**Palm-sized toy quadcopter**

**Who and why**
- The buyer is a toy importer who supplies retail chains and reopens the price each season.
- Beginners fly it at home or outdoors in calm air, and crash it often.
- It is a ready-to-fly, remote-controlled drone with four rotors and no camera.

**Volume and cost**
- 100,000 a year.
- Works cost of the aircraft with battery: USD 8 at most, without handset and charger.

**Size and flight**
- At most 140 × 140 mm with the rotors in any position, and 35 mm high.
- At most 45 g ready to fly.
- 7 minutes of hover per charge, at 3.7 V and 8 W mean.
- Full thrust at least 1.5 times the weight, to the end of the charge.
- Control at 25 m in the open.

**Rough use**
- Standing on a table, it takes a hand's 70 N on top without damage.
- It flies on after falls from 1.5 m.
- A blocked rotor must not overheat its motor.
- 5 to 40 °C.

**User**
- The battery changes by hand, without tools.
- A broken propeller is replaced without screws or solder, and it is plain which one goes where.
- The pilot can tell the nose in the air, and is warned of a low battery.

**Must work with**
- Our 2.4 GHz handset.
- Our USB charger for one lithium cell, with a keyed two-pole BT2.0 socket, rated 9 A.
- Toy safety: EN 71-1 and EN IEC 62115.

**Maker**
- A toy factory with its own toolroom, plastics moulding, printing and painting, electronics placement, and hand assembly.
- Nearby suppliers offer small motors, batteries, springs, turned and stamped metal, die castings, wire, rubber, foam, fasteners and packaging.

**Design reasoning**

**Thrust inside 140 mm**

I size the lift at the heaviest aircraft allowed. 45 g weighs 0.44 N, so 1.5 times that is 0.66 N, or 0.17 N from each rotor on a nearly empty cell.

The width limit covers two propeller discs and the gap between them. With an 11 mm gap I could fit 64 mm propellers. They would hover on about a tenth less power, but for the same thrust the torque grows with the diameter, here by 12 %. That takes full-throttle current from 1.9 to about 2.1 A per motor. Four of those, plus the electronics, make 8.5 A through a plug rated 9 A, with little left for control. I take 57 mm propellers on a 68 mm square, which makes 125 mm overall.

For the drive I weigh three options. Brushless motors last longer, but each needs a three-phase driver, and the cost target rules that out. A geared brushed motor could turn a slower rotor, but it adds gears and a second shaft in four places, all exposed to crashes. Direct drive by a bought coreless brushed motor, 7 × 20 mm, adds nothing.

The propeller needs 1.3 mN·m at 22,000 rpm. At that speed the motor generates 1.7 V, which leaves 2.0 V of 3.7 V across 0.83 Ω. That gives 2.4 A, and at 0.72 mN·m per ampere 1.7 mN·m, before losses in the leads and cell. The controller holds the current to 2.1 A, or 1.5 mN·m, which is still enough. Hover needs 0.55 mN·m against a rated 0.8. The motor's two bushes sit 13.5 mm apart, with the propeller only 4 mm above the upper one. I estimate 0.21 N per rotor on a fresh cell and 0.17 N on a tired one.

Diagonal rotors turn the same way and neighbours opposite ways, so their torques cancel. That asks for two hands of propeller. They are moulded in polypropylene, which bends in a crash where a stiffer plastic would snap. The blade edges are 0.5 mm thick so that they fill. Three flats in the hub, on a 0.9 mm circle, grip the 1 mm shaft over 4 mm, and the hub is meant to pull off by hand. One raised pip marks an anticlockwise blade and two a clockwise one, with the same marks under the arm. White propellers go in front and black ones behind.

**The motor housing is also the leg**

If the cans stood on top of the arms, with the arms at the body's mid-height, the hubs would end about 42 mm up. The limit is 35 mm. So each can passes down through its arm, and its housing ends in the foot. The hub tops are then at 28.7 mm, and separate legs are not needed.

I could split the housings at the body's seam and clamp the cans between two shells. Every landing would then work on the screws, and two mouldings would have to agree before a motor stood upright. Four separate housings would mean 400,000 more pieces a year to mould and fix. Instead the upper shell carries dome, arms, housings and feet in one piece. The price is two mould slides at each housing for its windows, paid once.

The can is pressed in from above, past four crush ribs on a 6.8 mm circle, and stops on a ledge 2.2 mm above the floor. A closed sole, 1.2 mm thick, keeps a landing off the leads. A slanting strut ties the foot to the arm, because a sideways knock acts at floor level, well below the arm.

A 70 N hand puts 17.5 N on each foot. At the shell screw, 26 mm inboard of the foot's centre, that bends the arm with 17.5 × 26 = 455 N·mm. The general wall is 1.1 mm. Along the arm it thickens to 1.8 mm at the seam, and two ribs run along the inside. The motor leads, a twisted pair 1.2 mm across, lie in the 1.7 mm between the ribs.

I choose ABS. I estimate that the dome sinks 2.2 mm under the hand, and the belly hangs 3 mm above the floor. Polypropylene, at about two thirds of the stiffness, would put the belly on the floor. Polycarbonate is stronger, but it is dearer and harder to fill at 1.1 mm. If the arms bend further than planned, the belly lands and shares the load.

The lower shell is a cover with the battery bay in it. It needs only a straight-pull mould. One screw per arm, always on the arm's rear side, lets it fit one way only.

**Seven minutes, and a cell without a door**

Seven minutes at 8 W is 0.93 Wh. A 0.3 Ah cell holds 1.11 Wh, so the flight uses 84 % of it. A 0.25 Ah cell would be empty at the seventh minute, and at 30C it gives 7.5 A where full throttle takes 7.7 A. The 0.3 Ah cell gives 9 A. It measures 7.5 × 20 × 32 mm and lies low in the belly, under the board.

A hinged door would be another piece to mould and lose. Instead the cell slides in from the tail, under two keepers, until a latch cut from the floor rises behind it. The latch is 1.1 mm thick and bends over 16.5 mm. Pressing it down by its 1.6 mm catch strains it 1.5 × 1.1 × 1.6 / 16.5² = 1 %, for about 2 N. The cell's length varies by ±0.4 mm, so a foam pad in front takes up the play. The keepers leave 0.8 mm above the cell for swelling.

The board, 22 × 28 × 0.8 mm in FR4, hangs in the dome on two screws. It carries the controller, an inertial sensor, the radio, four motor switches and a wire aerial close to a quarter wave. A blue 3 mm lamp, soldered to it, shows in the nose and flashes when the cell runs low.

A blocked motor draws 4.3 A in pulses that are on half the time. The controller cuts all four motors after 0.2 s. By then 1.5 J has gone into 0.5 g of copper, which warms it by about 8 K.

The power leads are pinched in two notches at the tail and pass through a closed eye, so they flex there and not at the solder. Cell and board meet in the BT2.0 pair behind the tail. Unplugging is the only switch.

**Putting it together**

The motors go into the upper shell first, leads ahead. The board with its lamp follows from below, with two screws, and the leads are soldered. Then come the lower shell with its pad, four screws, the propellers, the cell and the plug. The user is to change cells and propellers by hand. A worn motor means four screws and a soldering iron.

**What holds and what is open**

- Width and height: met, 125 × 125 mm over the discs and 28.7 mm.
- Mass: met. It is rated at 36 g; my sum of the pieces comes nearer 38 g.
- 7 minutes at 8 W: to be tested. The energy suffices, with 16 % in hand.
- Thrust: to be tested. I estimate 1.8 times 38 g on a tired cell.
- Range of 25 m: to be tested.
- 70 N on top: missed, and the weakest point. I expect 20 to 33 MPa in the arms, but local peaks of about 42 MPa, at yield, at the corners of the bosses and the tail notches. The bosses' corners must be rounded, and the wall around the notches thickened, until the peaks stay below yield; radius and thickness have to be worked out.
- 1.5 m falls: to be tested. A flat fall ends on the belly. A fall on one foot can leave that arm slightly bent. If the aircraft then no longer flies level, the arm needs deeper ribs.
- Blocked rotor: to be tested. One cut-off warms the winding by about 8 K, but repeated starts, or a rotor that drags without stopping, add more. So the controller adds up each winding's heat from its current, brings the aircraft down before one is too hot, and then keeps the motors off until it has cooled. It remembers the sum when unplugged. The test has to set the limit and the rate of cooling.
- 5 to 40 °C: to be tested. With all motors held at their limit in still, hot air the board could pass 100 °C, though the cell is flat in about two minutes. So the controller lowers the current limit as the board warms, to spare the cell below. Where it must start and the loss of thrust have to be tested, and so has the cell's temperature, as it also heats itself. At 5 °C the cell gives less, so thrust and flight time need a test there too.
- Battery by hand, marked hands: met, with about 2 N on the latch, and one or two pips on blade and arm.
- Propeller without tools: to be tested. It is only pressed on, but the hub's grip has to be worked out, so that a hand frees it and flight doesn't.
- Telling the nose: to be tested. From behind, the lamp is hidden and only the colours of the spinning propellers tell.
- Low-battery warning: to be tested. The lamp alone would miss it while the nose points away from the pilot or to one side, as the body or an arm then hides it. So the controller also eases off all four rotors, to 0.7 of the hover thrust for 0.3 s, and then lifts the aircraft back, again and again. Each time it sinks ½ × 0.3 × 9.8 × 0.3² = 0.13 m, about its own width, before the thrust returns. That bobbing shows from every side; whether beginners notice has to be tested.
- Handset: pairing to be tested. Charger: met, as the cell carries the BT2.0 plug.
- EN 71-1 and EN IEC 62115: to be tested, including whether a small cell may come out without a tool.
- USD 8: not costed. Direct drive, one-piece housings, the doorless bay and the slide-free lower mould serve it.
- 100,000 a year: not shown. Moulding cycles and assembly time have to be worked out.

The centre of mass lies about 1.9 mm behind the rotors' middle, so the rear motors carry about 6 % more than the average. I accept that to let the cell load from the tail.

The rounded bosses and the thicker wall at the notches are not yet in the model below. Both hold up the release. So do three functions that the model's notes on the controller still lack: the heat sum, the lower current limit on a warm board, and the bobbing.

design.py (build123d, millimetres) builds the pieces and their assembly, and ends with product, the parts list, where each made piece names the folder of its shop programs. Its other words: bodies: what moves as one, the first standing still; joins: how the copies of a body hold; joints: a tree, each at 0 in the pose drawn; cables: drawn only; order: each copy with the way it comes from, and how far; show: about six seconds of the product at work; yearly: how many are made in a year; spec: the ratings, loads, sizes and flows of such a product; drives: what moves each axis; balances: it walks, flies, swims or balances.

FILE: design.py
"""Blaxter toy quadcopter. The nose points to -y;"along" and "across" are measured on an arm, from the middle of the aircraft."""
import functools
import math
from bisect import bisect
from itertools import accumulate

from build123d import *


# Rotors: name, heading of the arm, hand (1 turns anticlockwise seen from above), heading of the blades.
# Diagonal rotors have the same hand and neighbours opposite ones, so that their torques cancel.
MOTOR_PITCH = 68
ARM = MOTOR_PITCH / math.sqrt(2)
ROTORS = [("front right", 225, -1, 119), ("front left", 315, 1, 60), ("rear left", 45, -1, 129), ("rear right", 135, 1, 45)]
HEADINGS = [rotor[1] for rotor in ROTORS]

# Skin of both shells
SEAM = 12.5
WALL = 1.1
RIM = 1.8  # along the upper shell's arms the wall thickens toward the seam, where a landing pulls on it
DRAFT = 1.0
PLAN = [(12.5, 12.5), (21, 7.1), (28.5, 4.7), (36.5, 3.5), (41, 4.4), (44.5, 6.1), (48, 6.6), (52, 5.2), (55, 2.9), (56.4, 1.6), (57, 0.5)]  # the seam: along, half width
PROFILE = [  # distance from the middle, crown, keel, fullness (2 is an ellipse)
    (0, 22.5, 6, 2), (12, 21.6, 6.2, 2), (20, 19.6, 6.9, 2), (28, 17.4, 8.2, 2), (36, 16.2, 9, 2.4),
    (44, 16, 9, 4.2), (48, 15.8, 9, 4.8), (52, 15.5, 9, 4.6), (55, 15, 9, 3.5), (56.4, 14.3, 9, 2.7), (57, 13.3, 9, 2.2)]
STATIONS = [0, 0.5, 1.2, 2.5, 4.5, 7, 10, 13, 16, 19, 22, 25, 28, 31, 33, 34.3, 35, 36, 37, 39, 41, 42.5, 44, 45.5, 47, 48.5, 50, 51.5, 53, 54.2, 55.2, 56, 56.5, 56.8, 57]
FAN_END = 34  # the sections fan out from the waist, and stand square to the arm from here on
NECK = 37  # the hollows and the lower skin are lofted this far, and cut back
TIP = PLAN[-1][0]
WAIST = math.hypot(*PLAN[0])
CHANNEL_END = 31  # from here on the arm is solid beside the leads

# Motor pod, measured from the motor's axis
COLLAR_TOP, COLLAR_BASE, COLLAR_BASE_R = 17.6, 14.8, 5.6
COLLAR_TOP_R = 4.35  # a lip that fills beside the drafted bore
CAGE_BOTTOM = 1.4
CAGE_R, CAGE_TAPER, CAGE_FLANK = 6.1, 9.3, 48  # at the seam; the flanks leave the circle at this angle from the arm
POINT_TOP, POINT_BOTTOM, POINT_EDGE = 8.4, 4.5, 1.3
FOOT_R, FOOT_EDGE = 3.2, 0.5
SIDE_WINDOW_W, WINDOW_SILL, WINDOW_HEAD = 5, 4.9, 12.3
SILL_CORNER, HEAD_CORNER, POINT_CORNER = 1.4, 0.7, 0.4
POST_END = 4.65  # posts thick enough to fill
POINT_WINDOW = [(POST_END, WINDOW_HEAD), (POST_END, 4.8), (7.1, WINDOW_HEAD)]
STRUT_WINDOW = [(-POST_END, WINDOW_HEAD), (-11.2, WINDOW_HEAD), (-11.6, 10.4), (-POST_END, 3.5)]
STRUT = [(35, 9.6), (45.2, 0.2)]  # the underside: along, height
STRUT_ROOT, STRUT_EDGE = 35.3, 1.1
STRUT_W = 5.2  # a little narrow, so that the lower shell's tongues pass it from below
TONGUE_Z, TONGUE_L, TONGUE_PLAY = 10.8, 0.8, 0.15  # each arm of the lower shell ends in two tongues that straddle the strut
MOTOR_SEAT = 2.2
MOTOR_GRIP, GRIP_RIBS, GRIP_RIB_H, GRIP_RIB_W, GRIP_RIB_TOP, GRIP_RIB_LEAD = 0.2, (68, 112, 248, 292), 0.5, 1.3, 14.3, 1.2  # crush ribs
LEAD_WELL_R, LEAD_WELL_Z = 2.1, 1.2  # the sole is closed under the leads
LEAD_SLOT_W, LEAD_SLOT_TOP = 1.5, 14.8
POST_SLIT = [(-2.9, -1), (-3.55, 11.5), (-5.4, 11.5), (-5.7, -1)]  # the leads come out between the two inner posts
POST_SLIT_W, POST_SLIT_LEAN = 2.4, 3  # at the sole; its flanks lean where the mould's halves shut on each other
ROOT_SLOT = [(-10.6, -1), (-10.9, 12.6), (-13.3, LEAD_SLOT_TOP), (-17.6, LEAD_SLOT_TOP), (-18.1, -1)]  # and pass from the strut into the arm

# Inside the shells
BOSS_D, PILOT_D, PILOT_SPARE, PILOT_LEAD, SCREW_CLEAR_D, SCREW_WELL_D = 3.0, 1.1, 0.6, 0.2, 1.7, 3.2
ARM_SCREW_ALONG, ARM_SCREW_ACROSS = 22, 2.3  # one screw in each arm, on its rear side, so the belly fits one way only
ARM_SCREWS = [(heading, ARM_SCREW_ALONG, math.copysign(ARM_SCREW_ACROSS, math.cos(math.radians(heading)))) for heading in HEADINGS]
FIN_DEPTH, FIN_RUN_OUT = 1.3, 1.6  # the arms' ribs and bosses reach so far below the seam
FIN_Z = SEAM - FIN_DEPTH
ARM_SCREW_Z = FIN_Z - WALL
RIB, RIB_REACH = 1.0, 5  # ribs are drawn long, and end in the wall
ARM_RIB_START, ARM_RIB_GAP = 19, 1.7  # two ribs stiffen each arm and guide its leads
BOARD_REST_X, BOARD_REST_LAP = 4.5, 0.7
RELIEF_SEAT, RELIEF_THROAT = 1.1, 0.9
EYE_W, EYE_GAP, EYE_H = 5.4, 1.5, 1.3  # a closed eye behind the notches of the power leads

# Belly
BELLY_W, BELLY_FRONT, BELLY_BOTTOM, BELLY_CORNER, BELLY_EDGE = 23.4, -17.4, 3, 1.8, 1.0
BELLY_TAIL, TAIL_LEAN, BAY_EDGE = 19.5, 5, 0.4
BAY_FLOOR = BELLY_BOTTOM + WALL
BAY_WALL_TOP = 11.2
APRON_W, APRON_END, APRON_CORNER = 18.6, 23, 1.2  # the floor runs on behind the walls and starts the cell level
VENT_L, VENT_W, VENT_ROWS = 8, 1.8, [-9.6, -2.4, 1.2]
LATCH_W, LATCH_ROOT, LATCH_SLIT, LATCH_BARB, LATCH_CREST, LATCH_RAMP = 8, 5, 1.2, 1.6, 0.6, 20
GUIDE_RIBS, GUIDE_W, GUIDE_L, GUIDE_TOP, GUIDE_PLAY = [-7, 13], 2, 1.6, 9.6, 0.25
KEEPER_L, KEEPER_TIP, KEEPER_ROOT, KEEPER_Z, KEEPER_T, KEEPER_LEAN = 5, 7.3, 10.3, 12.4, 1, 3  # a tenth of the cell's thickness is free for swelling
KEEPER_RAMP_L, KEEPER_RAMP_RISE, KEEPER_LAND = 6, 1.5, 0.6
BULKHEAD_TOP, BULKHEAD_PLAY = 12, 0.2  # the wall between the lamp and the cell

PIPS = {1: 1, -1: 2}
PIP_D, PIP_H, PIP_PITCH, BLADE_PIP_AT = 1, 0.3, 1.8, 4.2
ARM_PIP_AT = 31

# Propeller
HUB_D, HUB_BOTTOM, HUB_TOP, NECK_D, NECK_H, RING_D, RING_H, DIMPLE_D = 3.9, -1.7, 2.5, 3.2, 1.0, 2.1, 0.4, 0.9
PROP_Z = 25.8
HUB_BORE, HUB_GRIP, HUB_LEAD, HUB_BORE_TOP = 1.1, 0.1, 0.3, 1.4  # three flats grip the shaft, and its end stops the hub
BLADE = [  # radius, leading edge, trailing edge, blade angle, thickness, camber
    (0.8, 1.3, -1.4, 33, 1.1, 0.05), (3, 2.1, -2.6, 27, 1.1, 0.2), (6, 2.9, -3.4, 20, 1.05, 0.3), (9, 3.4, -3.8, 17, 1, 0.35),
    (12, 3.7, -4, 15.5, 0.95, 0.4), (15, 3.9, -4.1, 14.5, 0.95, 0.4), (18, 3.9, -4, 13.5, 0.9, 0.4), (21, 3.8, -3.8, 12.5, 0.9, 0.35),
    (24, 3.5, -3.5, 11.5, 0.85, 0.3), (26.3, 3.1, -3.2, 11, 0.85, 0.25), (27.6, 2.6, -2.8, 11, 0.8, 0.2), (28.4, 1.7, -2.1, 11, 0.8, 0.15)]
BLADE_EDGE = 0.5  # thick enough to fill
BLADE_POINTS = [0, 0.08, 0.22, 0.4, 0.6, 0.8, 0.93, 1]  # of the chord

# Coreless motor 7 x 20
CAN_D, CAN_L, CAN_WALL, NOSE_D, NOSE_H = 7, 20, 0.35, 2.5, 0.5
SHAFT_D, SHAFT_OUT = 1, 5
TUBE_D, TUBE_END, BUSH_D, BUSH_L, BUSH_PLAY = 2, -14.6, 1.6, 1.6, 0.04
MAGNET_D, MAGNET_L = 4.8, 12
WINDING_D, WINDING_BORE, WINDING_TOP, WINDING_L = 6, 5.1, -1.2, 15.2
COMMUTATOR_D, COMMUTATOR_TOP, COMMUTATOR_END = 1.8, -15.2, -18.2
CAP_RECESS, CAP_T, DISC_T = 0.4, 1.0, 0.8
BRUSH_POST_AT, BRUSH_POST_W, BRUSH_POST_L, BRUSH_POST_H = 1.6, 1, 1.2, 1.5
BRUSH_T, BRUSH_W, BRUSH_Z, BRUSH_HEEL, BRUSH_TOE = 0.1, 0.7, 0.6, -0.6, 1.2
CAN_TOP = MOTOR_SEAT + CAN_L
CAP_TOP = -CAN_L + CAP_RECESS + CAP_T

# Flight board
BOARD_W, BOARD_L, BOARD_T, BOARD_CORNER, BOARD_Z = 22, 28, 0.8, 1, 14.8
BOARD_TOP = BOARD_Z + BOARD_T
BOARD_SCREWS = [(-8.8, 0), (8.8, 0)]
BOARD_NOTCH_W, BOARD_NOTCH_DEPTH = 5.4, 1.4
MOTOR_PADS = [(9.5, 12.3), (9.5, 10.1)]  # plus, minus; mirrored into each corner
POWER_PADS = [(1.5, 11.8), (-1.5, 11.8)]  # plus, minus
AERIAL_PAD = (4.9, -4.7)

# Nose lamp, T-1
LED_D, LED_L, LED_FLANGE_D, LED_FLANGE_T, LED_PROUD, LED_PLAY = 3, 5.2, 3.8, 1, 0.7, 0.3
LED_LEG, LED_LEG_STUB, LED_PITCH, LED_PAD_Y, LED_HOLE = 0.5, 0.6, 2.54, -11, 0.9
LED_Y = -WAIST - LED_PROUD + LED_L

# Cell 752030, 32 +-0.4 long with its protection board, and its buffer
BULKHEAD_Y = LED_Y + BULKHEAD_PLAY + RIB
PAD_W, PAD_H, PAD_T, PAD_CORNER, PAD_SQUEEZE = 16, 6, 2, 1, 0.5  # soft EVA; it presses the cell against the latch with about 4 N
CELL_L, CELL_W, CELL_T, CELL_HEAD = 32, 20, 7.5, 4
CELL_FRONT = BULKHEAD_Y + PAD_T - PAD_SQUEEZE
CELL_REAR = CELL_FRONT + CELL_L
PULL_TAB_X, PULL_TAB_Z, PULL_TAB_W, PULL_TAB_L, PULL_TAB_T = -4.6, 5.4, 6, 10, 0.2  # the end of a tape that runs round the pack
LATCH_END = CELL_REAR + LATCH_CREST + LATCH_BARB / math.tan(math.radians(LATCH_RAMP)) + 0.4

# BT2.0 plug pair
PLUG_L, PLUG_W, PLUG_T, PLUG_PITCH, PLUG_PIN, PLUG_KEY = 8, 5.4, 3.2, 2, 1, 0.7
SOCKET_L, SOCKET_WALL, PLUG_IN, PLUG_GRIP = 11, 0.7, 5, 0.04
PLUG_AT = (6.3, 31.5, 3.5)
CELL_LEADS = [-6.2, -7.6]  # plus, minus

# Tapping screw 1.4 x 5
SCREW_D, SCREW_L, SCREW_HEAD_D, SCREW_HEAD_H = 1.4, 5, 2.7, 1.16

# Leads, over their insulation
MOTOR_WIRE, POWER_WIRE, AERIAL_WIRE, TWIST_PITCH, TWISTS, LEAD_BEND, POWER_BEND, POWER_DROOP = 0.6, 1.3, 0.6, 7, 4, 1.95, 4.2, 22
LEAD_WAY = [(ARM + 1.5, MOTOR_SEAT + CAP_RECESS), (ARM, 1.6), (ARM - 4.1, 1.6), (ARM - 5.1, 5.1), (34.6, 13.4), (19.5, 13.4)]  # along, height
AERIAL_Z = 18.1
AERIAL_WAY = [(*AERIAL_PAD, BOARD_TOP), (*AERIAL_PAD, AERIAL_Z), (AERIAL_PAD[0], -10, AERIAL_Z), (-10, -10, AERIAL_Z), (-15, -15, 16.5)]

UP = (Align.CENTER, Align.CENTER, Align.MIN)
DOWN = (Align.CENTER, Align.CENTER, Align.MAX)
SLOPE = math.tan(math.radians(DRAFT))
ARMS = [Rot(0, 0, heading) for heading in HEADINGS]


def on_arm(heading, along, across=0.0, z=0.0):
    return Vector(along, across, z).rotate(Axis.Z, heading)


def on_each_arm(shape):
    return [shape.rotate(Axis.Z, heading, transform=True) for heading in HEADINGS]


def fair(table, x):
    """The value at x of a smooth curve through the table's rows that starts level and never overshoots them."""
    x = min(max(x, table[0][0]), table[-1][0])
    rates = [(b[1] - a[1]) / (b[0] - a[0]) for a, b in zip(table, table[1:])]
    slopes = [0, *(2 * p * q / (p + q) if p * q > 0 else 0 for p, q in zip(rates, rates[1:])), 1.5 * rates[-1]]
    k = min(bisect([row[0] for row in table], x), len(table) - 1) - 1
    (x0, a), (x1, b) = table[k], table[k + 1]
    t = (x - x0) / (x1 - x0)
    return (1 + 2 * t) * (1 - t) ** 2 * a + t * t * (3 - 2 * t) * b + (x1 - x0) * t * (1 - t) * ((1 - t) * slopes[k] - t * slopes[k + 1])


def skin_section(station, side, inset):
    """Half a section of an arm, from its ridge to the seam. Between two arms the seam is a hyperbola, so they meet without a crease."""
    heights = [(row[0], abs(row[1 if side > 0 else 2] - SEAM) - inset) for row in PROFILE]
    fullness = [(row[0], row[3]) for row in PROFILE]
    walls = [RIM if inset and side > 0 and u > WAIST else inset for u, _ in PLAN]
    spread = [(u, 2 * u * v - wall * (2 * math.hypot(u, v) - wall)) for (u, v), wall in zip(PLAN, walls)]
    along = station + math.sqrt(spread[0][1] / 2) * max(1 - station / FAN_END, 0) ** 1.7
    across = fair(spread, along) / (2 * along)
    fine = []
    for k in range(201):
        out = math.sin(k * math.pi / 400)
        u, v = station + (along - station) * out, across * out
        n = fair(fullness, math.hypot(u, v))
        rise = max(1 - (2 * u * v / fair(spread, u)) ** n, 0) ** (1 / n) if k < 200 else 0
        out *= 1 - SLOPE * rise
        fine.append(Vector(station + (along - station) * out, across * out, SEAM + side * fair(heights, math.hypot(u, v)) * rise))
    run = [0, *accumulate((b - a).length for a, b in zip(fine, fine[1:]))]
    spots = [(bisect(run, s := run[-1] * k / 10) - 1, s) for k in range(1, 10)]
    points = [fine[0], *(fine[i] + (fine[i + 1] - fine[i]) * ((s - run[i]) / (run[i + 1] - run[i])) for i, s in spots), fine[-1]]
    ways = [(b - a).normalized() * (run[-1] / 10) for a, b in (fine[:2], fine[-2:])]
    return Edge.make_spline(points, ways, parameters=list(range(11)), scale=False)


@functools.cache
def skin(side, inset=0.0, end=TIP):
    """The body with its four arms above (side 1) or below (-1) the seam: one lofted flank, mirrored and patterned. With an inset, the room inside."""
    sections = [skin_section(station, side, inset) for station in STATIONS if station <= end]
    flank = Shell.make_loft([Wire([section]) for section in sections]).face()
    flanks = ShapeList([flank, flank.mirror(Plane.XZ)])
    corner = sections[-1] @ 1
    arch = flanks.edges().filter_by_position(Axis.X, end - 0.01, end + 0.01)
    end_face = Face(Wire([*arch, Edge.make_line(corner, (corner.X, -corner.Y, SEAM))]))
    faces = ShapeList(copy for face in (*flanks, end_face) for copy in on_each_arm(face))
    seam = faces.edges().filter_by_position(Axis.Z, SEAM - 0.001, SEAM + 0.001)
    return Solid(Shell([*faces, Face(Wire(seam))])).fix()


def cage_body():
    """A drop-shaped section that tapers toward the foot, with its point cut back. Built from the seam, upside down."""
    c, s, height = math.cos(math.radians(CAGE_FLANK)), math.sin(math.radians(CAGE_FLANK)), SEAM - CAGE_BOTTOM
    with BuildPart() as body:
        with BuildSketch():
            with BuildLine():
                back = ThreePointArc((CAGE_R * c, CAGE_R * s), (-CAGE_R, 0), (CAGE_R * c, -CAGE_R * s))
                Polyline(back @ 1, (CAGE_R / c, 0), back @ 0)
            make_face()
        extrude(amount=height, taper=CAGE_TAPER)
        split(bisect_by=Plane((POINT_TOP, 0, 0), z_dir=(height, 0, POINT_TOP - POINT_BOTTOM)), keep=Keep.BOTTOM)
        fillet([edge for edge in body.edges() if edge.center().X > POINT_BOTTOM and 1 < edge.center().Z < height - 1], POINT_EDGE)
        fillet(body.faces().sort_by(Axis.Z)[-1].edges(), FOOT_EDGE)
    return body.part.moved(Location((ARM, 0, SEAM), (180, 0, 0)))


def half_windows():
    """The three windows as one slide forms them, tapering toward the middle of the arm."""
    reach = 7
    with BuildPart() as windows:
        with BuildSketch() as side:
            with Locations((0, WINDOW_SILL)):
                Rectangle(SIDE_WINDOW_W, WINDOW_HEAD - WINDOW_SILL, align=(Align.CENTER, Align.MIN))
            fillet(side.vertices().group_by(Axis.Y)[0], SILL_CORNER)
            fillet(side.vertices().group_by(Axis.Y)[-1], HEAD_CORNER)
        for corners, radius in ((POINT_WINDOW, POINT_CORNER), (STRUT_WINDOW, HEAD_CORNER)):
            with BuildSketch() as pane:
                Polygon(*corners, align=None)
                fillet(pane.vertices(), radius)
        extrude(amount=reach, taper=DRAFT)
    return windows.part.moved(Location((ARM, reach, 0), (90, 0, 0)))


def strut():
    """The brace from the foot to the arm, before its window is cut."""
    with BuildPart() as brace:
        with BuildSketch(Plane.XZ):
            Polygon(*STRUT, (STRUT[1][0], SEAM), (STRUT[0][0], SEAM), align=None)
        extrude(amount=STRUT_W, both=True)
        with BuildSketch(Plane.YZ):
            lean = 2 * SLOPE * SEAM
            Polygon((lean - STRUT_W / 2, 0), (STRUT_W / 2 - lean, 0), (STRUT_W / 2, SEAM), (-STRUT_W / 2, SEAM), align=None)
        extrude(amount=TIP, mode=Mode.INTERSECT)
        fillet(brace.edges().sort_by(SortBy.LENGTH)[-2:], STRUT_EDGE)
        split(bisect_by=Plane.XY.offset(CAGE_BOTTOM), keep=Keep.TOP)
        split(bisect_by=Plane((STRUT_ROOT, 0, SEAM), z_dir=(1, 0, SLOPE)), keep=Keep.TOP)
    return brace.part


@functools.cache
def lead_slots():
    """A motor's leads come out through a slit beside the foot, lie on top of the strut, and enter the arm through the strut's root."""
    slots = []
    for outline, width, lean in ((POST_SLIT, POST_SLIT_W, POST_SLIT_LEAN), (ROOT_SLOT, LEAD_SLOT_W + 0.2, 0.6 * DRAFT)):
        with BuildPart() as slot:
            with BuildSketch(Plane.XZ):
                with Locations((ARM, 0)):
                    Polygon(*outline, align=None)
            extrude(amount=width, both=True)
            with BuildSketch(Plane.YZ):
                Trapezoid(width, COLLAR_TOP, 90 - lean, align=(Align.CENTER, Align.MIN))
            extrude(amount=TIP, mode=Mode.INTERSECT)
        slots.append(slot.part)
    return slots


@functools.cache
def motor_pocket():
    """The seat of the 7 mm can: a drafted bore that closes on its lower end, straight crush ribs that grip it at the foot and in the collar,
    the ledge that it stops on, and the well and groove for the leads."""
    r, rib, cup, top = CAN_D / 2 - 0.02, (CAN_D - MOTOR_GRIP) / 2, WINDOW_SILL + 1, COLLAR_TOP + 1
    waist = r + 1.5 * SLOPE * (cup - MOTOR_SEAT)
    mouth = waist + SLOPE * (top - cup)
    with BuildPart() as crush_rib:  # the side windows cut its middle away
        for z, crest in ((LEAD_WELL_Z, rib), (GRIP_RIB_TOP, rib), (GRIP_RIB_TOP + GRIP_RIB_LEAD, rib + GRIP_RIB_H)):
            with BuildSketch(Plane.XY.offset(z)):
                Polygon((crest, 0), (crest + GRIP_RIB_H, -GRIP_RIB_W / 2), (crest + GRIP_RIB_H, GRIP_RIB_W / 2), align=None)
        loft(ruled=True)
    with BuildPart() as pocket:
        with BuildSketch(Plane.XZ):
            Polygon((0, LEAD_WELL_Z), (LEAD_WELL_R - 0.1, LEAD_WELL_Z), (LEAD_WELL_R, MOTOR_SEAT), (r, MOTOR_SEAT), (waist, cup), (mouth, top), (0, top), align=None)
        revolve(axis=Axis.Z)
        with BuildSketch(Plane.XY.offset(MOTOR_SEAT)):
            Rectangle(r - 0.2, LEAD_SLOT_W, align=(Align.MAX, Align.CENTER))
        extrude(amount=LEAD_WELL_Z - MOTOR_SEAT, taper=3 * DRAFT)
        add([crush_rib.part.rotate(Axis.Z, angle) for angle in GRIP_RIBS], mode=Mode.SUBTRACT)
    return pocket.part.moved(Location((ARM, 0, 0)))


@functools.cache
def cage():
    """All of a pod that hangs below the seam, on an arm along +x: the tapering cage, the foot and the strut, with their windows."""
    body, brace, windows = cage_body(), strut(), half_windows()
    with BuildPart() as pod:
        add([body, brace])
        with Locations((ARM, 0, 0)):
            Cone(FOOT_R - 0.1, FOOT_R, CAGE_BOTTOM, align=UP)
        fillet(pod.edges().group_by(Axis.Z)[0], FOOT_EDGE)
        add([windows, windows.mirror(Plane.XZ)], mode=Mode.SUBTRACT)
    return pod.part


@functools.cache
def crown():
    """The upper shell's outside above the seam: the skin, the four collars and the eye at the tail."""
    outside = skin(1)
    with BuildPart() as top:
        add(outside)
        with PolarLocations(ARM, 4, HEADINGS[0]), Locations((0, 0, COLLAR_BASE)):
            Cone(COLLAR_BASE_R, COLLAR_TOP_R, COLLAR_TOP - COLLAR_BASE, align=UP)
            Cone(COLLAR_BASE_R + 0.1, COLLAR_BASE_R, 1.5, align=DOWN)
        with BuildSketch(Plane.XY.offset(SEAM)) as eye:
            with Locations((0, WAIST - WALL / 2)):
                Rectangle(EYE_W + 2 * WALL, EYE_GAP + 1.5 * WALL, align=(Align.CENTER, Align.MIN))
                fillet(eye.vertices().group_by(Axis.Y)[-1], WALL)
                Rectangle(EYE_W, EYE_GAP + WALL / 2, align=(Align.CENTER, Align.MIN), mode=Mode.SUBTRACT)
        extrude(amount=EYE_H, taper=DRAFT)
    return top.part


@functools.cache
def lamp_window():
    with BuildPart() as window:
        with Locations(Location((0, -WAIST, SEAM), (90, 0, 0))):
            Cylinder((LED_D + LED_PLAY) / 2, 6)
    return window.part


@functools.cache
def power_notches():
    """Two notches in the tail's rim. A power lead is threaded through the eye and pinched in the seat; the eye's bar shuts it in and kinks it, so that it flexes there and not at its solder."""
    with BuildPart() as notches:
        with BuildSketch(Plane.XZ.offset(WALL / 2 - WAIST)):
            with Locations(*[(x, BOARD_Z - POWER_WIRE / 2) for x, _ in POWER_PADS]):
                Circle(RELIEF_SEAT / 2)
                Rectangle(RELIEF_THROAT, 2 * POWER_WIRE, align=(Align.CENTER, Align.MAX))
        extrude(amount=WALL + 0.2, both=True)
    return notches.part


@functools.cache
def fins():
    """What reaches down into the lower shell's troughs: the bosses, and the arms' ribs, which carry the strut's pull past the ends of the hollows."""
    with BuildPart() as pair:
        with BuildSketch(Plane.XY.offset(SEAM)):
            with Locations((ARM_RIB_START, 0)), GridLocations(0, ARM_RIB_GAP + RIB, 1, 2):
                Rectangle(STRUT_ROOT + 0.3 - ARM_RIB_START, RIB, align=(Align.MIN, Align.CENTER))
        extrude(amount=-FIN_DEPTH, taper=0.6 * DRAFT)
        split(bisect_by=Plane((ARM_RIB_START, 0, SEAM), z_dir=(FIN_DEPTH, 0, FIN_RUN_OUT)), keep=Keep.TOP)
    with BuildPart() as below:
        add(on_each_arm(pair.part))
        with Locations(*[on_arm(*screw, SEAM) for screw in ARM_SCREWS]):
            Cone(BOSS_D / 2 - FIN_DEPTH * SLOPE, BOSS_D / 2, FIN_DEPTH, align=DOWN)
    return below.part


@functools.cache
def pilot_holes():
    board, arms = [(x, y, BOARD_TOP) for x, y in BOARD_SCREWS], [on_arm(*screw, FIN_Z) for screw in ARM_SCREWS]
    with BuildPart() as holes:
        for places, grip in ((board, BOARD_T), (arms, WALL)):
            depth = SCREW_L - grip + PILOT_SPARE
            with Locations(*places):
                Cone(PILOT_D / 2 + depth * SLOPE / 2, PILOT_D / 2 - depth * SLOPE / 2, depth, align=UP)
                Cone(PILOT_D / 2 + PILOT_LEAD, PILOT_D / 2, PILOT_LEAD, align=UP)
    return holes.part


@functools.cache
def upper_room():
    """The hollow of the upper shell, less all that stands in it: bosses, rests for the board and the arms' ribs."""
    room, high = skin(1, WALL, NECK), 10
    with BuildPart() as hollow:
        add(room)
        with Locations(*ARMS), Locations(Location((CHANNEL_END - 0.2, 0, SEAM), (0, -3 * DRAFT, 0))):
            Box(high, 12, high, align=(Align.MIN, Align.CENTER, Align.CENTER), mode=Mode.SUBTRACT)
        with Locations(*[(x, y, BOARD_TOP) for x, y in BOARD_SCREWS], *[on_arm(*screw, SEAM) for screw in ARM_SCREWS]):
            Cone(BOSS_D / 2, BOSS_D / 2 + high * SLOPE, high, align=UP, mode=Mode.SUBTRACT)
        with BuildSketch(Plane.XY.offset(BOARD_TOP)):
            with GridLocations(2 * BOARD_REST_X, BOARD_L - 2 * BOARD_REST_LAP + RIB_REACH, 2, 2):
                Rectangle(RIB, RIB_REACH)
        extrude(amount=high, taper=-0.6 * DRAFT, mode=Mode.SUBTRACT)
        with BuildSketch(Plane.XY.offset(SEAM)):
            with Locations(*ARMS), Locations((ARM_RIB_START, 0)), GridLocations(0, ARM_RIB_GAP + RIB, 1, 2):
                Rectangle(CHANNEL_END - ARM_RIB_START, RIB, align=(Align.MIN, Align.CENTER))
        extrude(amount=high, taper=-0.6 * DRAFT, mode=Mode.SUBTRACT)
    return hollow.part


def make_upper_shell():
    top, pod, room, ends, ways = crown(), cage(), upper_room(), fins(), [motor_pocket(), *lead_slots()]
    openings = [lamp_window(), power_notches(), pilot_holes()]
    with BuildPart() as shell:
        add(top)
        add(room, mode=Mode.SUBTRACT)
        add([*on_each_arm(pod), ends])
        for way in ways:
            add(on_each_arm(way), mode=Mode.SUBTRACT)
        add(openings, mode=Mode.SUBTRACT)
    return shell.part


@functools.cache
def belly(inset, tail):
    """The box under the body, open to the seam, with a tail that leans for the mould's shut-off; with an inset, the bay inside it."""
    with BuildPart() as box:
        with BuildSketch(Plane.XY.offset(SEAM)) as plan:
            with Locations((0, BELLY_FRONT + inset)):
                Rectangle(BELLY_W - 2 * inset, tail + 2 - BELLY_FRONT - inset, align=(Align.CENTER, Align.MIN))
            fillet(plan.vertices().group_by(Axis.Y)[0], BELLY_CORNER - inset)
        extrude(amount=BELLY_BOTTOM + inset - SEAM, taper=DRAFT)
        fillet(box.faces().sort_by(Axis.Z)[0].edges().sort_by(Axis.Y)[:-1], BAY_EDGE if inset else BELLY_EDGE)
        split(bisect_by=Plane((0, tail, BELLY_BOTTOM), z_dir=Vector(0, 1, 0).rotate(Axis.X, -TAIL_LEAN)), keep=Keep.BOTTOM)
    return box.part


@functools.cache
def lower_outside():
    """The lower shell's outside: the skin, which ends in a step on each arm, the belly with its apron, the pips, and the wells for the screw heads."""
    outside, box = skin(-1, 0, NECK), belly(0, BELLY_TAIL)
    end, keel = STRUT_ROOT - TONGUE_PLAY, [(row[0], row[2]) for row in PROFILE]
    pips = [(heading, ARM_PIP_AT + k * PIP_PITCH) for _, heading, hand, _ in ROTORS for k in range(PIPS[hand])]
    with BuildPart() as ends:
        with BuildSketch(Plane.XZ):
            Polygon((end, 0), (TIP, 0), (TIP, SEAM + 1), (end + TONGUE_L, SEAM + 1), (end + TONGUE_L, TONGUE_Z), (end, TONGUE_Z), align=None)
        extrude(amount=6, both=True)
    with BuildPart() as body:
        add(outside)
        add(box)
        add(on_each_arm(ends.part), mode=Mode.SUBTRACT)
        with BuildSketch(Plane.XY.offset(BAY_FLOOR)):
            for width, rear in ((APRON_W, APRON_END), (LATCH_W - 0.2, LATCH_END)):
                with Locations((0, rear)):
                    RectangleRounded(width, rear - BELLY_TAIL + 2 * APRON_CORNER, APRON_CORNER, align=(Align.CENTER, Align.MAX))
        extrude(amount=-WALL, taper=DRAFT)
        with Locations(*[on_arm(heading, along, 0, fair(keel, along) - PIP_H) for heading, along in pips]):
            Cone(PIP_D / 2 - 0.1, PIP_D / 2, 2 * PIP_H, align=UP)
        with Locations(*[on_arm(*screw, ARM_SCREW_Z) for screw in ARM_SCREWS]):
            Cone(SCREW_WELL_D / 2 + 6 * SLOPE, SCREW_WELL_D / 2, 6, align=DOWN, mode=Mode.SUBTRACT)
    return body.part


@functools.cache
def keeper_blocks(bottom=BAY_FLOOR - 0.2):
    """On each wall of the bay, the block from which a window in the floor leaves a keeper: a lip between the cell and the head of a board screw,
    whose rear end rises as a ramp."""
    back, top = KEEPER_Z + KEEPER_T, KEEPER_Z + KEEPER_RAMP_RISE + KEEPER_LAND
    knee = KEEPER_L / 2 + KEEPER_RAMP_L * (top - back) / KEEPER_RAMP_RISE
    with BuildPart() as blocks:
        with BuildSketch(Plane.XY.offset(top)):
            with Locations((KEEPER_TIP, -KEEPER_L / 2)):
                Rectangle(KEEPER_ROOT + WALL - 0.2 - KEEPER_TIP, KEEPER_L + KEEPER_RAMP_L, align=(Align.MIN, Align.MIN))
        extrude(amount=bottom - top, taper=-KEEPER_LEAN)
        with BuildSketch(Plane.YZ):
            Polygon((-WAIST, 0), (WAIST, 0), (WAIST, top), (knee, top), (KEEPER_L / 2, back), (-WAIST, back), align=None)
        extrude(amount=KEEPER_ROOT + WALL, mode=Mode.INTERSECT)
        mirror(about=Plane.YZ)
    return blocks.part


@functools.cache
def keeper_windows():
    blocks, top = keeper_blocks(BELLY_BOTTOM), KEEPER_Z + 2 * KEEPER_RAMP_RISE
    with BuildPart() as windows:
        with BuildSketch(Plane.XY.offset(top)):
            Rectangle(2 * KEEPER_ROOT, 2 * WAIST)
        extrude(amount=-top, taper=-0.6 * DRAFT)
        with BuildSketch(Plane.YZ):
            Polygon((-WAIST, 0), (WAIST, 0), (KEEPER_L / 2 + 2 * KEEPER_RAMP_L, top), (KEEPER_L / 2, KEEPER_Z), (-WAIST, KEEPER_Z), align=None)
        extrude(amount=BELLY_W, both=True, mode=Mode.INTERSECT)
        add(blocks, mode=Mode.INTERSECT)
    return windows.part


@functools.cache
def latch_barb():
    """A square catch behind the cell. Its long ramp lets the cell in, and is the pad that a finger presses down to let it out."""
    crest, toe = BAY_FLOOR + LATCH_BARB, CELL_REAR + LATCH_CREST + LATCH_BARB / math.tan(math.radians(LATCH_RAMP))
    with BuildPart() as barb:
        with BuildSketch(Plane.YZ) as section:
            Polygon((CELL_REAR, BAY_FLOOR), (toe, BAY_FLOOR), (CELL_REAR + LATCH_CREST, crest), (CELL_REAR, crest), align=None)
            fillet(section.vertices().group_by(Axis.Y)[-1], 0.2)
        extrude(amount=LATCH_W / 2 - 0.6, both=True)
    return barb.part


@functools.cache
def lower_room():
    """The hollow of the lower shell: the troughs of the arms and the bay, open at the tail, less the bay's walls, ribs, keepers, bulkhead and the screws' seats."""
    room, bay, deep = skin(-1, WALL, NECK), belly(WALL, BELLY_TAIL + 8), SEAM - BELLY_BOTTOM - WALL / 2
    keepers = keeper_blocks()
    with BuildPart() as hollow:
        add(room)
        with Locations(*ARMS), Locations((STRUT_ROOT - TONGUE_PLAY, 0, TONGUE_Z)):  # between the tongues
            Box(2 * TONGUE_L, STRUT_W + 2 * TONGUE_PLAY, SEAM - TONGUE_Z, align=(Align.MIN, Align.CENTER, Align.MIN))
        with BuildSketch(Plane.XY.offset(BAY_WALL_TOP)):  # the bay's side walls, low enough for the leads to cross
            with Locations((0, BULKHEAD_Y - RIB)):
                Rectangle(BELLY_W - 0.2, BELLY_TAIL + 2 - BULKHEAD_Y + RIB, align=(Align.CENTER, Align.MIN))
        extrude(amount=-deep, taper=-DRAFT, mode=Mode.SUBTRACT)
        with Locations(*[on_arm(*screw, FIN_Z) for screw in ARM_SCREWS]):
            Cone(SCREW_WELL_D / 2 + WALL + deep * SLOPE, SCREW_WELL_D / 2 + WALL, deep, align=DOWN, mode=Mode.SUBTRACT)
        add(bay)
        add(keepers, mode=Mode.SUBTRACT)
        with BuildSketch(Plane.XY.offset(GUIDE_TOP)):
            for y in GUIDE_RIBS:
                with Locations((0, y)), GridLocations(CELL_W + 2 * GUIDE_PLAY + GUIDE_W, 0, 2, 1):
                    RectangleRounded(GUIDE_W, GUIDE_L, RIB / 2)
            with Locations((0, BULKHEAD_Y - RIB / 2)), GridLocations(CELL_W / 2, 0, 2, 1):  # two ribs back the bulkhead
                Rectangle(RIB, RIB_REACH, align=(Align.CENTER, Align.MAX))
        extrude(amount=-CELL_T, taper=-0.6 * DRAFT, mode=Mode.SUBTRACT)
        with BuildSketch(Plane.XY.offset(BULKHEAD_TOP)):  # the bulkhead stops the cell on one side and the lamp on the other
            with Locations((0, BULKHEAD_Y)):
                Rectangle(BELLY_W - WALL, RIB, align=(Align.CENTER, Align.MAX))
        extrude(amount=-deep, taper=-0.6 * DRAFT, mode=Mode.SUBTRACT)
    return hollow.part


@functools.cache
def lower_piercings():
    """Vents in the floor, the two slits that free the latch, and the screws' holes."""
    with BuildPart() as holes:
        with BuildSketch(Plane.XY.offset(BAY_FLOOR)):
            with Locations(*[(0, y) for y in VENT_ROWS]):
                SlotOverall(VENT_L, VENT_W)
            with Locations((0, (LATCH_ROOT + APRON_END + LATCH_SLIT) / 2)), GridLocations(LATCH_W + LATCH_SLIT, 0, 2, 1):
                SlotOverall(APRON_END + LATCH_SLIT - LATCH_ROOT, LATCH_SLIT, rotation=90)
        extrude(amount=-WALL, taper=3 * DRAFT)
        with Locations(*[on_arm(*screw, ARM_SCREW_Z) for screw in ARM_SCREWS]):
            Cylinder(SCREW_CLEAR_D / 2, WALL, align=UP)
    return holes.part


def make_lower_shell():
    outside, room, standing = lower_outside(), lower_room(), [keeper_blocks(), latch_barb()]
    openings = [lower_piercings(), keeper_windows(), lamp_window()]
    with BuildPart() as shell:
        add(outside)
        add(room, mode=Mode.SUBTRACT)
        add(standing)
        add(openings, mode=Mode.SUBTRACT)
    return shell.part


def camber_line(row, swell=0.0):
    """Points of a blade's section from the trailing to the leading edge: its mean line, or with swell 1 or -1 its upper or lower face."""
    radius, leading, trailing, angle, thickness, camber = row
    points = []
    for t in BLADE_POINTS:
        y = trailing + (leading - trailing) * t
        half = BLADE_EDGE / 2 + (thickness - BLADE_EDGE) / 2 * math.sin(math.pi * t ** 1.2) ** 0.4 if 0 < t < 1 else BLADE_EDGE / 2
        points.append((radius, y, y * math.tan(math.radians(angle)) + 4 * camber * t * (1 - t) + swell * half))
    return points


def blade_section(row):
    upper, lower = camber_line(row, 1), camber_line(row, -1)
    return Face(Wire([Edge.make_spline(upper, parameters=BLADE_POINTS), Edge.make_line(upper[-1], lower[-1]),
                      Edge.make_spline(lower, parameters=BLADE_POINTS), Edge.make_line(lower[0], upper[0])]))


@functools.cache
def propeller_body(pips):
    """A propeller that turns anticlockwise, with so many pips at the root of one blade."""
    sections = [blade_section(row) for row in BLADE]
    with BuildPart() as blade:
        loft(sections)
    with BuildPart() as propeller:
        with Locations((0, 0, HUB_BOTTOM)):
            Cylinder(HUB_D / 2, HUB_TOP - HUB_BOTTOM, align=UP)
            fillet(propeller.edges().group_by(Axis.Z)[-1], 0.6)
            Cone(NECK_D / 2 - 0.05, NECK_D / 2, NECK_H, align=DOWN)
        with Locations((0, 0, HUB_TOP)):
            Cone(RING_D / 2 + 0.1, RING_D / 2, RING_H, align=UP)
            Cone(DIMPLE_D / 2 - 0.1, DIMPLE_D / 2, RING_H, align=UP, mode=Mode.SUBTRACT)
        with PolarLocations(0, 2):
            add(blade.part)
        with Locations(*[(-BLADE_PIP_AT - k * PIP_PITCH, 0, BLADE[2][5]) for k in range(pips)]):
            Cone(PIP_D / 2, PIP_D / 2 - 0.1, BLADE[2][4] / 2 + PIP_H, align=UP)
        with BuildSketch(Plane.XY.offset(HUB_BOTTOM - NECK_H)):
            Circle(HUB_BORE / 2)
            RegularPolygon((SHAFT_D - HUB_GRIP) / 2, 3, major_radius=False, mode=Mode.INTERSECT)
        extrude(amount=HUB_BORE_TOP - HUB_BOTTOM + NECK_H, mode=Mode.SUBTRACT)
        with Locations((0, 0, HUB_BOTTOM - NECK_H)):
            Cone(SHAFT_D / 2 + HUB_LEAD / 2, SHAFT_D / 2 - HUB_LEAD / 2, HUB_LEAD, align=UP, mode=Mode.SUBTRACT)
    return propeller.part


def make_anticlockwise_propeller():
    return propeller_body(PIPS[1])


def make_clockwise_propeller():
    other_hand = propeller_body(PIPS[-1])
    with BuildPart() as propeller:
        add(other_hand)
        mirror(about=Plane.XZ, mode=Mode.REPLACE)
    return propeller.part


def sleeve(outer, inner, top, length):
    with BuildPart() as ring:
        with BuildSketch(Plane.XY.offset(top)):
            Circle(outer / 2)
            Circle(inner / 2, mode=Mode.SUBTRACT)
        extrude(amount=-length)
    return ring.part


def make_motor_can():
    with BuildPart() as can:
        Cylinder(CAN_D / 2, CAN_L, align=DOWN)
        fillet(can.edges().group_by(Axis.Z)[-1], 0.3)
        with Locations((0, 0, -CAN_WALL)):
            Cylinder(CAN_D / 2 - CAN_WALL, CAN_L, align=DOWN, mode=Mode.SUBTRACT)
        Cylinder(TUBE_D / 2 + CAN_WALL, BUSH_L, align=DOWN)
        Hole(TUBE_D / 2)
    return can.part


def make_motor_bearing_tube():
    with BuildPart() as tube:
        Cylinder(TUBE_D / 2, -TUBE_END, align=DOWN)
        Cylinder(NOSE_D / 2, NOSE_H, align=UP)
        Hole(BUSH_D / 2)
    return tube.part


def make_motor_bush():
    return sleeve(BUSH_D, SHAFT_D + BUSH_PLAY, 0, BUSH_L)


def make_motor_magnet():
    return sleeve(MAGNET_D, TUBE_D, TUBE_END + MAGNET_L, MAGNET_L)


def make_motor_end_cap():
    with BuildPart() as cap:
        with Locations((0, 0, CAP_TOP)):
            Cylinder(CAN_D / 2 - CAN_WALL, CAP_T, align=DOWN)
            with PolarLocations(BRUSH_POST_AT + BRUSH_POST_W / 2, 2, 90):
                Box(BRUSH_POST_W, BRUSH_POST_L, BRUSH_POST_H, align=UP)
    return cap.part


def make_motor_brush():
    r, bend = COMMUTATOR_D / 2, BRUSH_HEEL + BRUSH_T
    with BuildPart() as brush:
        with BuildSketch(Plane.XY.offset(CAP_TOP + BRUSH_Z)):
            Polygon((BRUSH_HEEL, BRUSH_POST_AT), (BRUSH_HEEL, r), (BRUSH_TOE, r), (BRUSH_TOE, r + BRUSH_T), (bend, r + BRUSH_T), (bend, BRUSH_POST_AT), align=None)
        extrude(amount=BRUSH_W)
    return brush.part


def make_motor_shaft():
    with BuildPart() as shaft:
        with Locations((0, 0, SHAFT_OUT)):
            Cylinder(SHAFT_D / 2, SHAFT_OUT - CAP_TOP, align=DOWN)
        chamfer(shaft.edges().filter_by(GeomType.CIRCLE), 0.1)
    return shaft.part


def make_motor_winding():
    return sleeve(WINDING_D, WINDING_BORE, WINDING_TOP, WINDING_L)


def make_motor_commutator():
    with BuildPart() as commutator:
        with Locations((0, 0, COMMUTATOR_TOP)):
            Cylinder(WINDING_BORE / 2, DISC_T, align=DOWN)
            Cylinder(COMMUTATOR_D / 2, COMMUTATOR_TOP - COMMUTATOR_END, align=DOWN)
            Hole(SHAFT_D / 2, CAN_L)
    return commutator.part


def board_outline():
    with BuildSketch() as outline:
        RectangleRounded(BOARD_W, BOARD_L, BOARD_CORNER)
        with Locations((0, -BOARD_L / 2)):  # room for the lamp's flange
            RectangleRounded(BOARD_NOTCH_W, 2 * BOARD_NOTCH_DEPTH, BOARD_CORNER, mode=Mode.SUBTRACT)
    return outline.sketch


def make_flight_board():
    outline = board_outline()
    with BuildPart() as board:
        extrude(outline, BOARD_T)
        with Locations(*BOARD_SCREWS):
            Hole(SCREW_CLEAR_D / 2)
        with Locations((0, LED_PAD_Y)), GridLocations(LED_PITCH, 0, 2, 1):
            Hole(LED_HOLE / 2)
    return board.part


def make_foam_pad():
    with BuildPart() as pad:
        with BuildSketch():
            RectangleRounded(PAD_W, PAD_H, PAD_CORNER)
        extrude(amount=PAD_T)
    return pad.part


def make_nose_led():
    """Its lens points to -y, and its legs are bent up into the board, away from the cell."""
    reach, rise = LED_PAD_Y - LED_Y, BOARD_TOP + 0.6 - SEAM
    with BuildPart() as led:
        with BuildSketch(Plane.XZ):
            Circle(LED_D / 2)
        extrude(amount=LED_L - LED_D / 2)
        with Locations(Location((0, LED_D / 2 - LED_L, 0), (90, 0, 0))):
            Sphere(LED_D / 2)
        with BuildSketch(Plane.XZ):
            Circle(LED_FLANGE_D / 2)
        extrude(amount=LED_FLANGE_T)
        with BuildSketch(Plane.YZ.offset(LED_PITCH / 2), Plane.YZ.offset(-LED_PITCH / 2)):
            with BuildLine():
                FilletPolyline((0, 0), (LED_LEG_STUB, 0), (reach, reach - LED_LEG_STUB), (reach, rise), radius=LED_LEG)
            trace(line_width=LED_LEG)
        extrude(amount=LED_LEG / 2, both=True)
    return led.part


def make_cell():
    with BuildPart() as cell:
        Box(CELL_W, CELL_L - CELL_HEAD, CELL_T, align=(Align.CENTER, Align.MIN, Align.MIN))
        fillet(cell.edges().filter_by(Axis.Y), 1.5)
        fillet(cell.faces().sort_by(Axis.Y)[0].edges(), 0.8)
        with Locations((0, CELL_L - CELL_HEAD, 0)):  # the protection board under its tape
            Box(CELL_W - 3, CELL_HEAD, CELL_T - 1, align=(Align.CENTER, Align.MIN, Align.MIN))
        fillet(cell.faces().sort_by(Axis.Y)[-1].edges().filter_by(Axis.Z), 0.8)
        with BuildSketch(Plane.XY.offset(PULL_TAB_Z)):
            with Locations((PULL_TAB_X, CELL_L + PULL_TAB_L)):
                RectangleRounded(PULL_TAB_W, PULL_TAB_L + CELL_HEAD / 2, 1, align=(Align.CENTER, Align.MAX))
        extrude(amount=-PULL_TAB_T)
    return cell.part


def make_cell_plug():
    """Two-pole plug for 1 mm round pins; its nose points to +x."""
    with BuildPart() as plug:
        with BuildSketch(Plane.YZ.offset(-PLUG_L)) as section:
            Rectangle(PLUG_W, PLUG_T)
            chamfer(section.vertices().group_by(Axis.Y)[-1], PLUG_KEY)
        extrude(amount=PLUG_L)
        with BuildSketch(Plane.YZ):
            with GridLocations(PLUG_PITCH, 0, 2, 1):
                Circle(PLUG_PIN / 2)
        extrude(amount=-PLUG_IN + 1, mode=Mode.SUBTRACT)
    return plug.part


def make_power_socket():
    """The plug's mate, with two pins."""
    with BuildPart() as socket:
        with BuildSketch(Plane.YZ.offset(-PLUG_IN)):
            RectangleRounded(PLUG_W + 2 * SOCKET_WALL, PLUG_T + 2 * SOCKET_WALL, 0.4)
        extrude(amount=SOCKET_L)
        with BuildSketch(Plane.YZ) as section:
            Rectangle(PLUG_W - PLUG_GRIP, PLUG_T - PLUG_GRIP)
            chamfer(section.vertices().group_by(Axis.Y)[-1], PLUG_KEY)
            with GridLocations(PLUG_PITCH, 0, 2, 1):
                Circle(PLUG_PIN / 2, mode=Mode.SUBTRACT)
        extrude(amount=-PLUG_IN, mode=Mode.SUBTRACT)
        with Locations((1.5 - PLUG_IN, 0, 0)):
            Box(3, PLUG_PITCH + PLUG_PIN + 0.4, PLUG_PIN + 0.4, align=(Align.MAX, Align.CENTER, Align.CENTER), mode=Mode.SUBTRACT)
    return socket.part


def make_screw():
    with BuildPart() as screw:
        with BuildSketch(Plane.XZ):
            Polygon((0, -SCREW_L), (0.15, -SCREW_L), (SCREW_D / 2, 0.8 * SCREW_D - SCREW_L), (SCREW_D / 2, 0), (SCREW_HEAD_D / 2, 0),
                    (SCREW_HEAD_D / 2, SCREW_HEAD_H), (0, SCREW_HEAD_H), align=None)
        revolve(axis=Axis.Z)
        fillet(screw.edges().group_by(Axis.Z)[-1], 0.5)
        with Locations((0, 0, SCREW_HEAD_H)), PolarLocations(0, 2, 0, 180):
            Box(1.5, 0.35, 0.6, align=DOWN, mode=Mode.SUBTRACT)
    return screw.part


def run_through(corners, radius, step=2.5):
    """Points and directions along a lead that is laid through these corners."""
    path = FilletPolyline(*corners, radius=radius)
    count = math.ceil(path.length / step)
    return [["frame", list(path @ (k / count)), list(path % (k / count))] for k in range(count + 1)]


def motor_lead(heading, pole):
    """One lead of a twisted pair (pole 0 is plus): out of the end cap, over the sole, up the top of the strut, along the arm, to its pad."""
    corner = on_arm(heading, 1)
    pad = Vector(math.copysign(MOTOR_PADS[pole][0], corner.X), math.copysign(MOTOR_PADS[pole][1], corner.Y), BOARD_Z - MOTOR_WIRE / 2).rotate(Axis.Z, -heading)
    side = math.copysign(1, pad.Y) * (-1) ** pole
    path = FilletPolyline(*[(along, 0, z) for along, z in LEAD_WAY], radius=LEAD_BEND)
    twisted = TWISTS * TWIST_PITCH
    begin = path.length - twisted

    def point(s):
        way, turn = path % (s / path.length), 2 * math.pi * max(s - begin, 0) / TWIST_PITCH
        return path @ (s / path.length) + (Vector(0, math.cos(turn), 0) + way.cross(Vector(0, 1, 0)) * math.sin(turn)) * side * MOTOR_WIRE / 2

    spots = [begin * k / 10 for k in range(10)] + [begin + TWIST_PITCH * k / 4 for k in range(4 * TWISTS + 1)]
    points = [(point(s), (point(min(s + 0.01, path.length)) - point(max(s - 0.01, 0))).normalized()) for s in spots] + [(pad, Vector(-1, 0, 0))]
    return [["frame", list(p.rotate(Axis.Z, heading)), list(way.rotate(Axis.Z, heading))] for p, way in points]


def power_lead(pole):
    """From the board through the notch in the tail, over the eye's bar, and down behind the cell into the socket."""
    (x, y), z, far = POWER_PADS[pole], BOARD_Z - POWER_WIRE / 2, PLUG_AT[0] + SOCKET_L - PLUG_IN
    bar, over = WAIST + EYE_GAP + WALL / 2, SEAM + EYE_H + POWER_WIRE / 2 + 0.2
    bend, end = bar + WALL + POWER_BEND + pole * (POWER_WIRE + 0.7), PLUG_AT[1] + (pole - 0.5) * PLUG_PITCH
    loop, low = far + POWER_BEND + 0.3, over - (bend - bar) * math.tan(math.radians(POWER_DROOP))
    corners = [(x, y, z), (x, WAIST, z), (x, bar, over), (x, bend, low), (loop, bend, low - 1), (loop, end, PLUG_AT[2]), (far, end, PLUG_AT[2])]
    return run_through(corners, POWER_BEND - 0.1, 1.5)


def cell_lead(pole):
    x, end = CELL_LEADS[pole], PLUG_AT[1] + (pole - 0.5) * PLUG_PITCH
    return run_through([(x, CELL_REAR, BAY_FLOOR + 2), (x, end, PLUG_AT[2]), (PLUG_AT[0] - PLUG_L, end, PLUG_AT[2])], POWER_BEND - 0.1)

MOTORS = [Location(on_arm(heading, ARM, 0, CAN_TOP), (0, 0, heading)) for heading in HEADINGS]
PROPS = [Location(on_arm(heading, ARM, 0, PROP_Z), (0, 0, blades)) for _, heading, _, blades in ROTORS]
SCREWS = [Location(place, (180, 0, 0)) for place in (*[(x, y, BOARD_Z) for x, y in BOARD_SCREWS], *[on_arm(*screw, ARM_SCREW_Z) for screw in ARM_SCREWS])]

if __name__ == "__main__":
    clockwise, anticlockwise = make_clockwise_propeller(), make_anticlockwise_propeller()
    can, tube, bush, magnet, cap, brush = make_motor_can(), make_motor_bearing_tube(), make_motor_bush(), make_motor_magnet(), make_motor_end_cap(), make_motor_brush()
    shaft, winding, commutator, screw = make_motor_shaft(), make_motor_winding(), make_motor_commutator(), make_screw()
    assembly = Compound(children=[
        Location((0, 0, 0)) * make_upper_shell(),  # Upper shell-1
        Location((0, 0, 0)) * make_lower_shell(),  # Lower shell-1
        PROPS[0] * clockwise,  # White clockwise propeller-1
        PROPS[1] * anticlockwise,  # White anticlockwise propeller-1
        PROPS[2] * clockwise,  # Black clockwise propeller-1
        PROPS[3] * anticlockwise,  # Black anticlockwise propeller-1
        *[place * can for place in MOTORS],  # Motor can
        *[place * tube for place in MOTORS],  # Motor bearing tube
        *[place * Pos(0, 0, z) * bush for place in MOTORS for z in (NOSE_H, TUBE_END + BUSH_L)],  # Motor bush
        *[place * magnet for place in MOTORS],  # Motor magnet
        *[place * cap for place in MOTORS],  # Motor end cap
        *[place * Rot(0, 0, turn) * brush for place in MOTORS for turn in (0, 180)],  # Motor brush
        *[place * shaft for place in MOTORS],  # Motor shaft
        *[place * winding for place in MOTORS],  # Motor winding
        *[place * commutator for place in MOTORS],  # Motor commutator
        Location((0, 0, BOARD_Z)) * make_flight_board(),  # Flight board-1
        Location((0, BULKHEAD_Y, BAY_FLOOR + CELL_T / 2), (-90, 0, 0)) * make_foam_pad(),  # Foam pad-1
        Location((0, LED_Y, SEAM)) * make_nose_led(),  # Nose LED-1
        Location((0, CELL_FRONT, BAY_FLOOR)) * make_cell(),  # Battery-1
        Location(PLUG_AT) * make_cell_plug(),  # Battery plug-1
        Location(PLUG_AT) * make_power_socket(),  # Power socket-1
        *[place * screw for place in SCREWS],  # Screw
    ])

MOTOR = "coreless brushed motor 7 x 20, shaft 1, 3.7 V, 48000 rpm without load, 0.83 ohm"
TURNING = ("shaft", "winding", "commutator")
PROP_COPIES = ["White clockwise propeller-1", "White anticlockwise propeller-1", "Black clockwise propeller-1", "Black anticlockwise propeller-1"]
LEAD_COLOURS = {-1: ("red", "blue"), 1: ("white", "black")}


def motor_copies(k):
    single = [f"Motor {part}-{k + 1}" for part in ("can", "bearing tube", "magnet", "end cap", *TURNING)]
    return single + [f"Motor {part}-{2 * k + n}" for part in ("bush", "brush") for n in (1, 2)]


product = {
    "name": "Blaxter toy quadcopter drone",
    "yearly": 100000,
    "pieces": {
        "Upper shell": {"folder": "upper_shell", "material": "ABS", "finish": "white plastic"},
        "Lower shell": {"folder": "lower_shell", "material": "ABS", "finish": "white plastic"},
        "White clockwise propeller": {"folder": "clockwise_propeller", "material": "PP", "finish": "white plastic"},
        "Black clockwise propeller": {"folder": "clockwise_propeller", "material": "PP", "finish": "black plastic"},
        "White anticlockwise propeller": {"folder": "anticlockwise_propeller", "material": "PP", "finish": "white plastic"},
        "Black anticlockwise propeller": {"folder": "anticlockwise_propeller", "material": "PP", "finish": "black plastic"},
        "Flight board": {"folder": "flight_board", "material": "FR4", "finish": "green"},
        "Foam pad": {"folder": "foam_pad", "material": "foam", "finish": "black foam"},
        "Motor can": {"bought": MOTOR, "material": "steel, nickel plated", "finish": "nickel", "grams": 1.2},
        "Motor bearing tube": {"bought": MOTOR, "material": "brass", "finish": "brass", "grams": 0.15},
        "Motor bush": {"bought": MOTOR, "material": "sintered bronze", "finish": "bronze", "grams": 0.015},
        "Motor magnet": {"bought": MOTOR, "material": "neodymium", "finish": "nickel", "grams": 1.35},
        "Motor end cap": {"bought": MOTOR, "material": "nylon", "finish": "black plastic", "grams": 0.05},
        "Motor brush": {"bought": MOTOR, "material": "silver palladium spring alloy", "finish": "silver"},
        "Motor shaft": {"bought": MOTOR, "material": "stainless steel", "finish": "steel", "grams": 0.15},
        "Motor winding": {"bought": MOTOR, "material": "enamelled copper", "finish": "copper", "grams": 0.5},
        "Motor commutator": {"bought": MOTOR, "material": "silver segments on plastic", "finish": "silver", "grams": 0.05},
        "Nose LED": {"bought": "LED 3 mm, blue, 3 V 5 mA, legs formed", "material": "epoxy", "finish": "#18a8f0 plastic", "grams": 0.1},
        "Battery": {"bought": "lithium polymer pouch cell 752030, 3.7 V, 0.3 Ah, 30C, 32 long with protection board, pull tab and lead", "material": "foil pouch, lithium polymer", "finish": "silver foil", "grams": 8.3},
        "Battery plug": {"bought": "keyed two-pole plug, type BT2.0, 9 A, 15 A peak", "material": "nylon", "finish": "white plastic", "grams": 0.25},
        "Power socket": {"bought": "keyed two-pole socket, type BT2.0, 9 A, 15 A peak, with 22 AWG leads", "material": "nylon", "finish": "white plastic", "grams": 0.35},
        "Screw": {"bought": "TAPPING 1.4x5"},
    },
    "bodies": {"frame": [], **{f"{rotor[0]} rotor": [PROP_COPIES[k], *(f"Motor {part}-{k + 1}" for part in TURNING)] for k, rotor in enumerate(ROTORS)}},
    "joins": [
        *[[f"Motor can-{k + 1}", "Upper shell-1", "press"] for k in range(4)],
        *[[PROP_COPIES[k], f"Motor shaft-{k + 1}", "press"] for k in range(4)],
        ["Nose LED-1", "Flight board-1", "solder"],
        ["Foam pad-1", "Lower shell-1", "glue"],
        ["Battery-1", "Lower shell-1", "snap"],  # the latch in the floor
        ["Battery plug-1", "Power socket-1", "press"],  # pushed together and pulled apart by hand; the pair hangs on its four leads
    ],
    "joints": [{"name": name, "type": "hinge", "on": "frame", "moves": f"{name} rotor", "at": list(on_arm(heading, ARM, 0, CAN_TOP)), "axis": [0, 0, 1]} for name, heading, _, _ in ROTORS],
    # 0.72 mN m an ampere. Hover: 14,000 rpm, 0.55 mN m, 0.85 A. Full throttle on a fresh cell: 22,000 rpm, 1.3 mN m, 1.9 A, 0.21 N of thrust each.
    # The peak is that at the current limit of 2.1 A.
    "drives": [{"joint": rotor[0], "by": [f"Motor can-{k + 1}", f"Motor shaft-{k + 1}"], "rated": 0.0008, "peak": 0.0015, "speed": 22000 * 6, "brake": False} for k, rotor in enumerate(ROTORS)],
    "balances": True,
    # Rail VBAT: the cell, 3.7 V (3.0 to 4.2), 9 A, through the 9 A plug pair and the 22 AWG power leads to J1; 2.2 A mean, 7.7 A at full throttle, 8.5 A at the limits.
    # Rail +3V0: regulator U4, 3.0 V, 250 mA at most, 45 mA drawn: controller U1, inertial sensor U2 (I2C), radio U3 (SPI; aerial on J6).
    # Motors: front right Q1, R15 and J2, front left Q2, R16 and J3, rear left Q3, R17 and J4, rear right Q4, R18 and J5; a twisted 30 AWG pair in each arm.
    # A motor takes 1.9 A at full throttle, and would take 4.3 A blocked. U1 reads each 20 milliohm shunt (42 mV at the limit, 57 counts) in every pulse and shortens the pulses to a mean of 2.1 A;
    # pulses that show a standing rotor for 0.2 s cut all four motors until the throttle is closed, by when the winding has warmed by less than 10 K.
    # Lamp D5: from VBAT through R13 into a pin of U1; its legs are soldered in the board.
    # No brakes, encoders or stop button: pull-downs hold the gates off, the firmware stops on loss of signal, and the plug isolates everything.
    "cables": [
        *[{"d": MOTOR_WIRE, "finish": f"{LEAD_COLOURS[hand][pole]} plastic", "through": motor_lead(heading, pole)} for _, heading, hand, _ in ROTORS for pole in (0, 1)],
        *[{"d": POWER_WIRE, "finish": f"{colour} plastic", "through": lead(pole)} for lead in (power_lead, cell_lead) for pole, colour in enumerate(("red", "black"))],
        {"d": AERIAL_WIRE, "finish": "grey plastic", "through": run_through(AERIAL_WAY, LEAD_BEND)},
    ],
    "order": [
        {"put": ["Upper shell-1"]},
        *[{"put": motor_copies(k), "from": [0, 0, 1], "travel": 20} for k in range(4)],
        {"group": "board", "steps": [
            {"put": ["Flight board-1"]},
            {"put": ["Nose LED-1"], "from": [0, 0, -1], "travel": 5}]},
        {"put": ["@board"], "from": [0, 0, -1], "travel": 20},
        {"put": ["Screw-1", "Screw-2"], "from": [0, 0, -1], "travel": 20},
        # Here the motor leads are laid and soldered, and the power leads are threaded through the eye and soldered.
        {"group": "belly", "steps": [
            {"put": ["Lower shell-1"]},
            {"put": ["Foam pad-1"], "path": [[0, 2, 0], [0, 0, 12]]}]},
        {"put": ["@belly"], "from": [0, 0, -1], "travel": 20},
        {"put": ["Screw-3", "Screw-4", "Screw-5", "Screw-6"], "from": [0, 0, -1], "travel": 20},
        {"put": PROP_COPIES, "from": [0, 0, 1], "travel": 10},
        {"put": ["Battery-1"], "from": [0, 1, 0], "travel": 40},
        {"put": ["Power socket-1"], "from": [0, 1, 0], "travel": 20},  # its leads are soldered to the board beforehand, and it is held aside until now
        {"put": ["Battery plug-1"], "from": [-1, 0, 0], "travel": 10},  # it comes on the cell's leads
    ],
    "show": [
        {"light": True, "seconds": 0.5},
        {"move": {name: hand * 360 for name, _, hand, _ in ROTORS}, "seconds": 1.5},
        {"move": {name: hand * 2520 for name, _, hand, _ in ROTORS}, "seconds": 3, "steady": True},
        {"move": {name: hand * 2880 for name, _, hand, _ in ROTORS}, "seconds": 1},
    ],
    "spec": {"grams": 36, "size": [None, None, 30], "volts": 3.7, "watts": 8, "run_hours": 7 / 60, "use": "toy", "drop_mm": 1500,
             "loads": [{"on": "Upper shell-1", "newtons": 70, "way": [0, 0, -1], "at": [0, 0, PROFILE[0][1]]}]},  # a hand on the dome
}
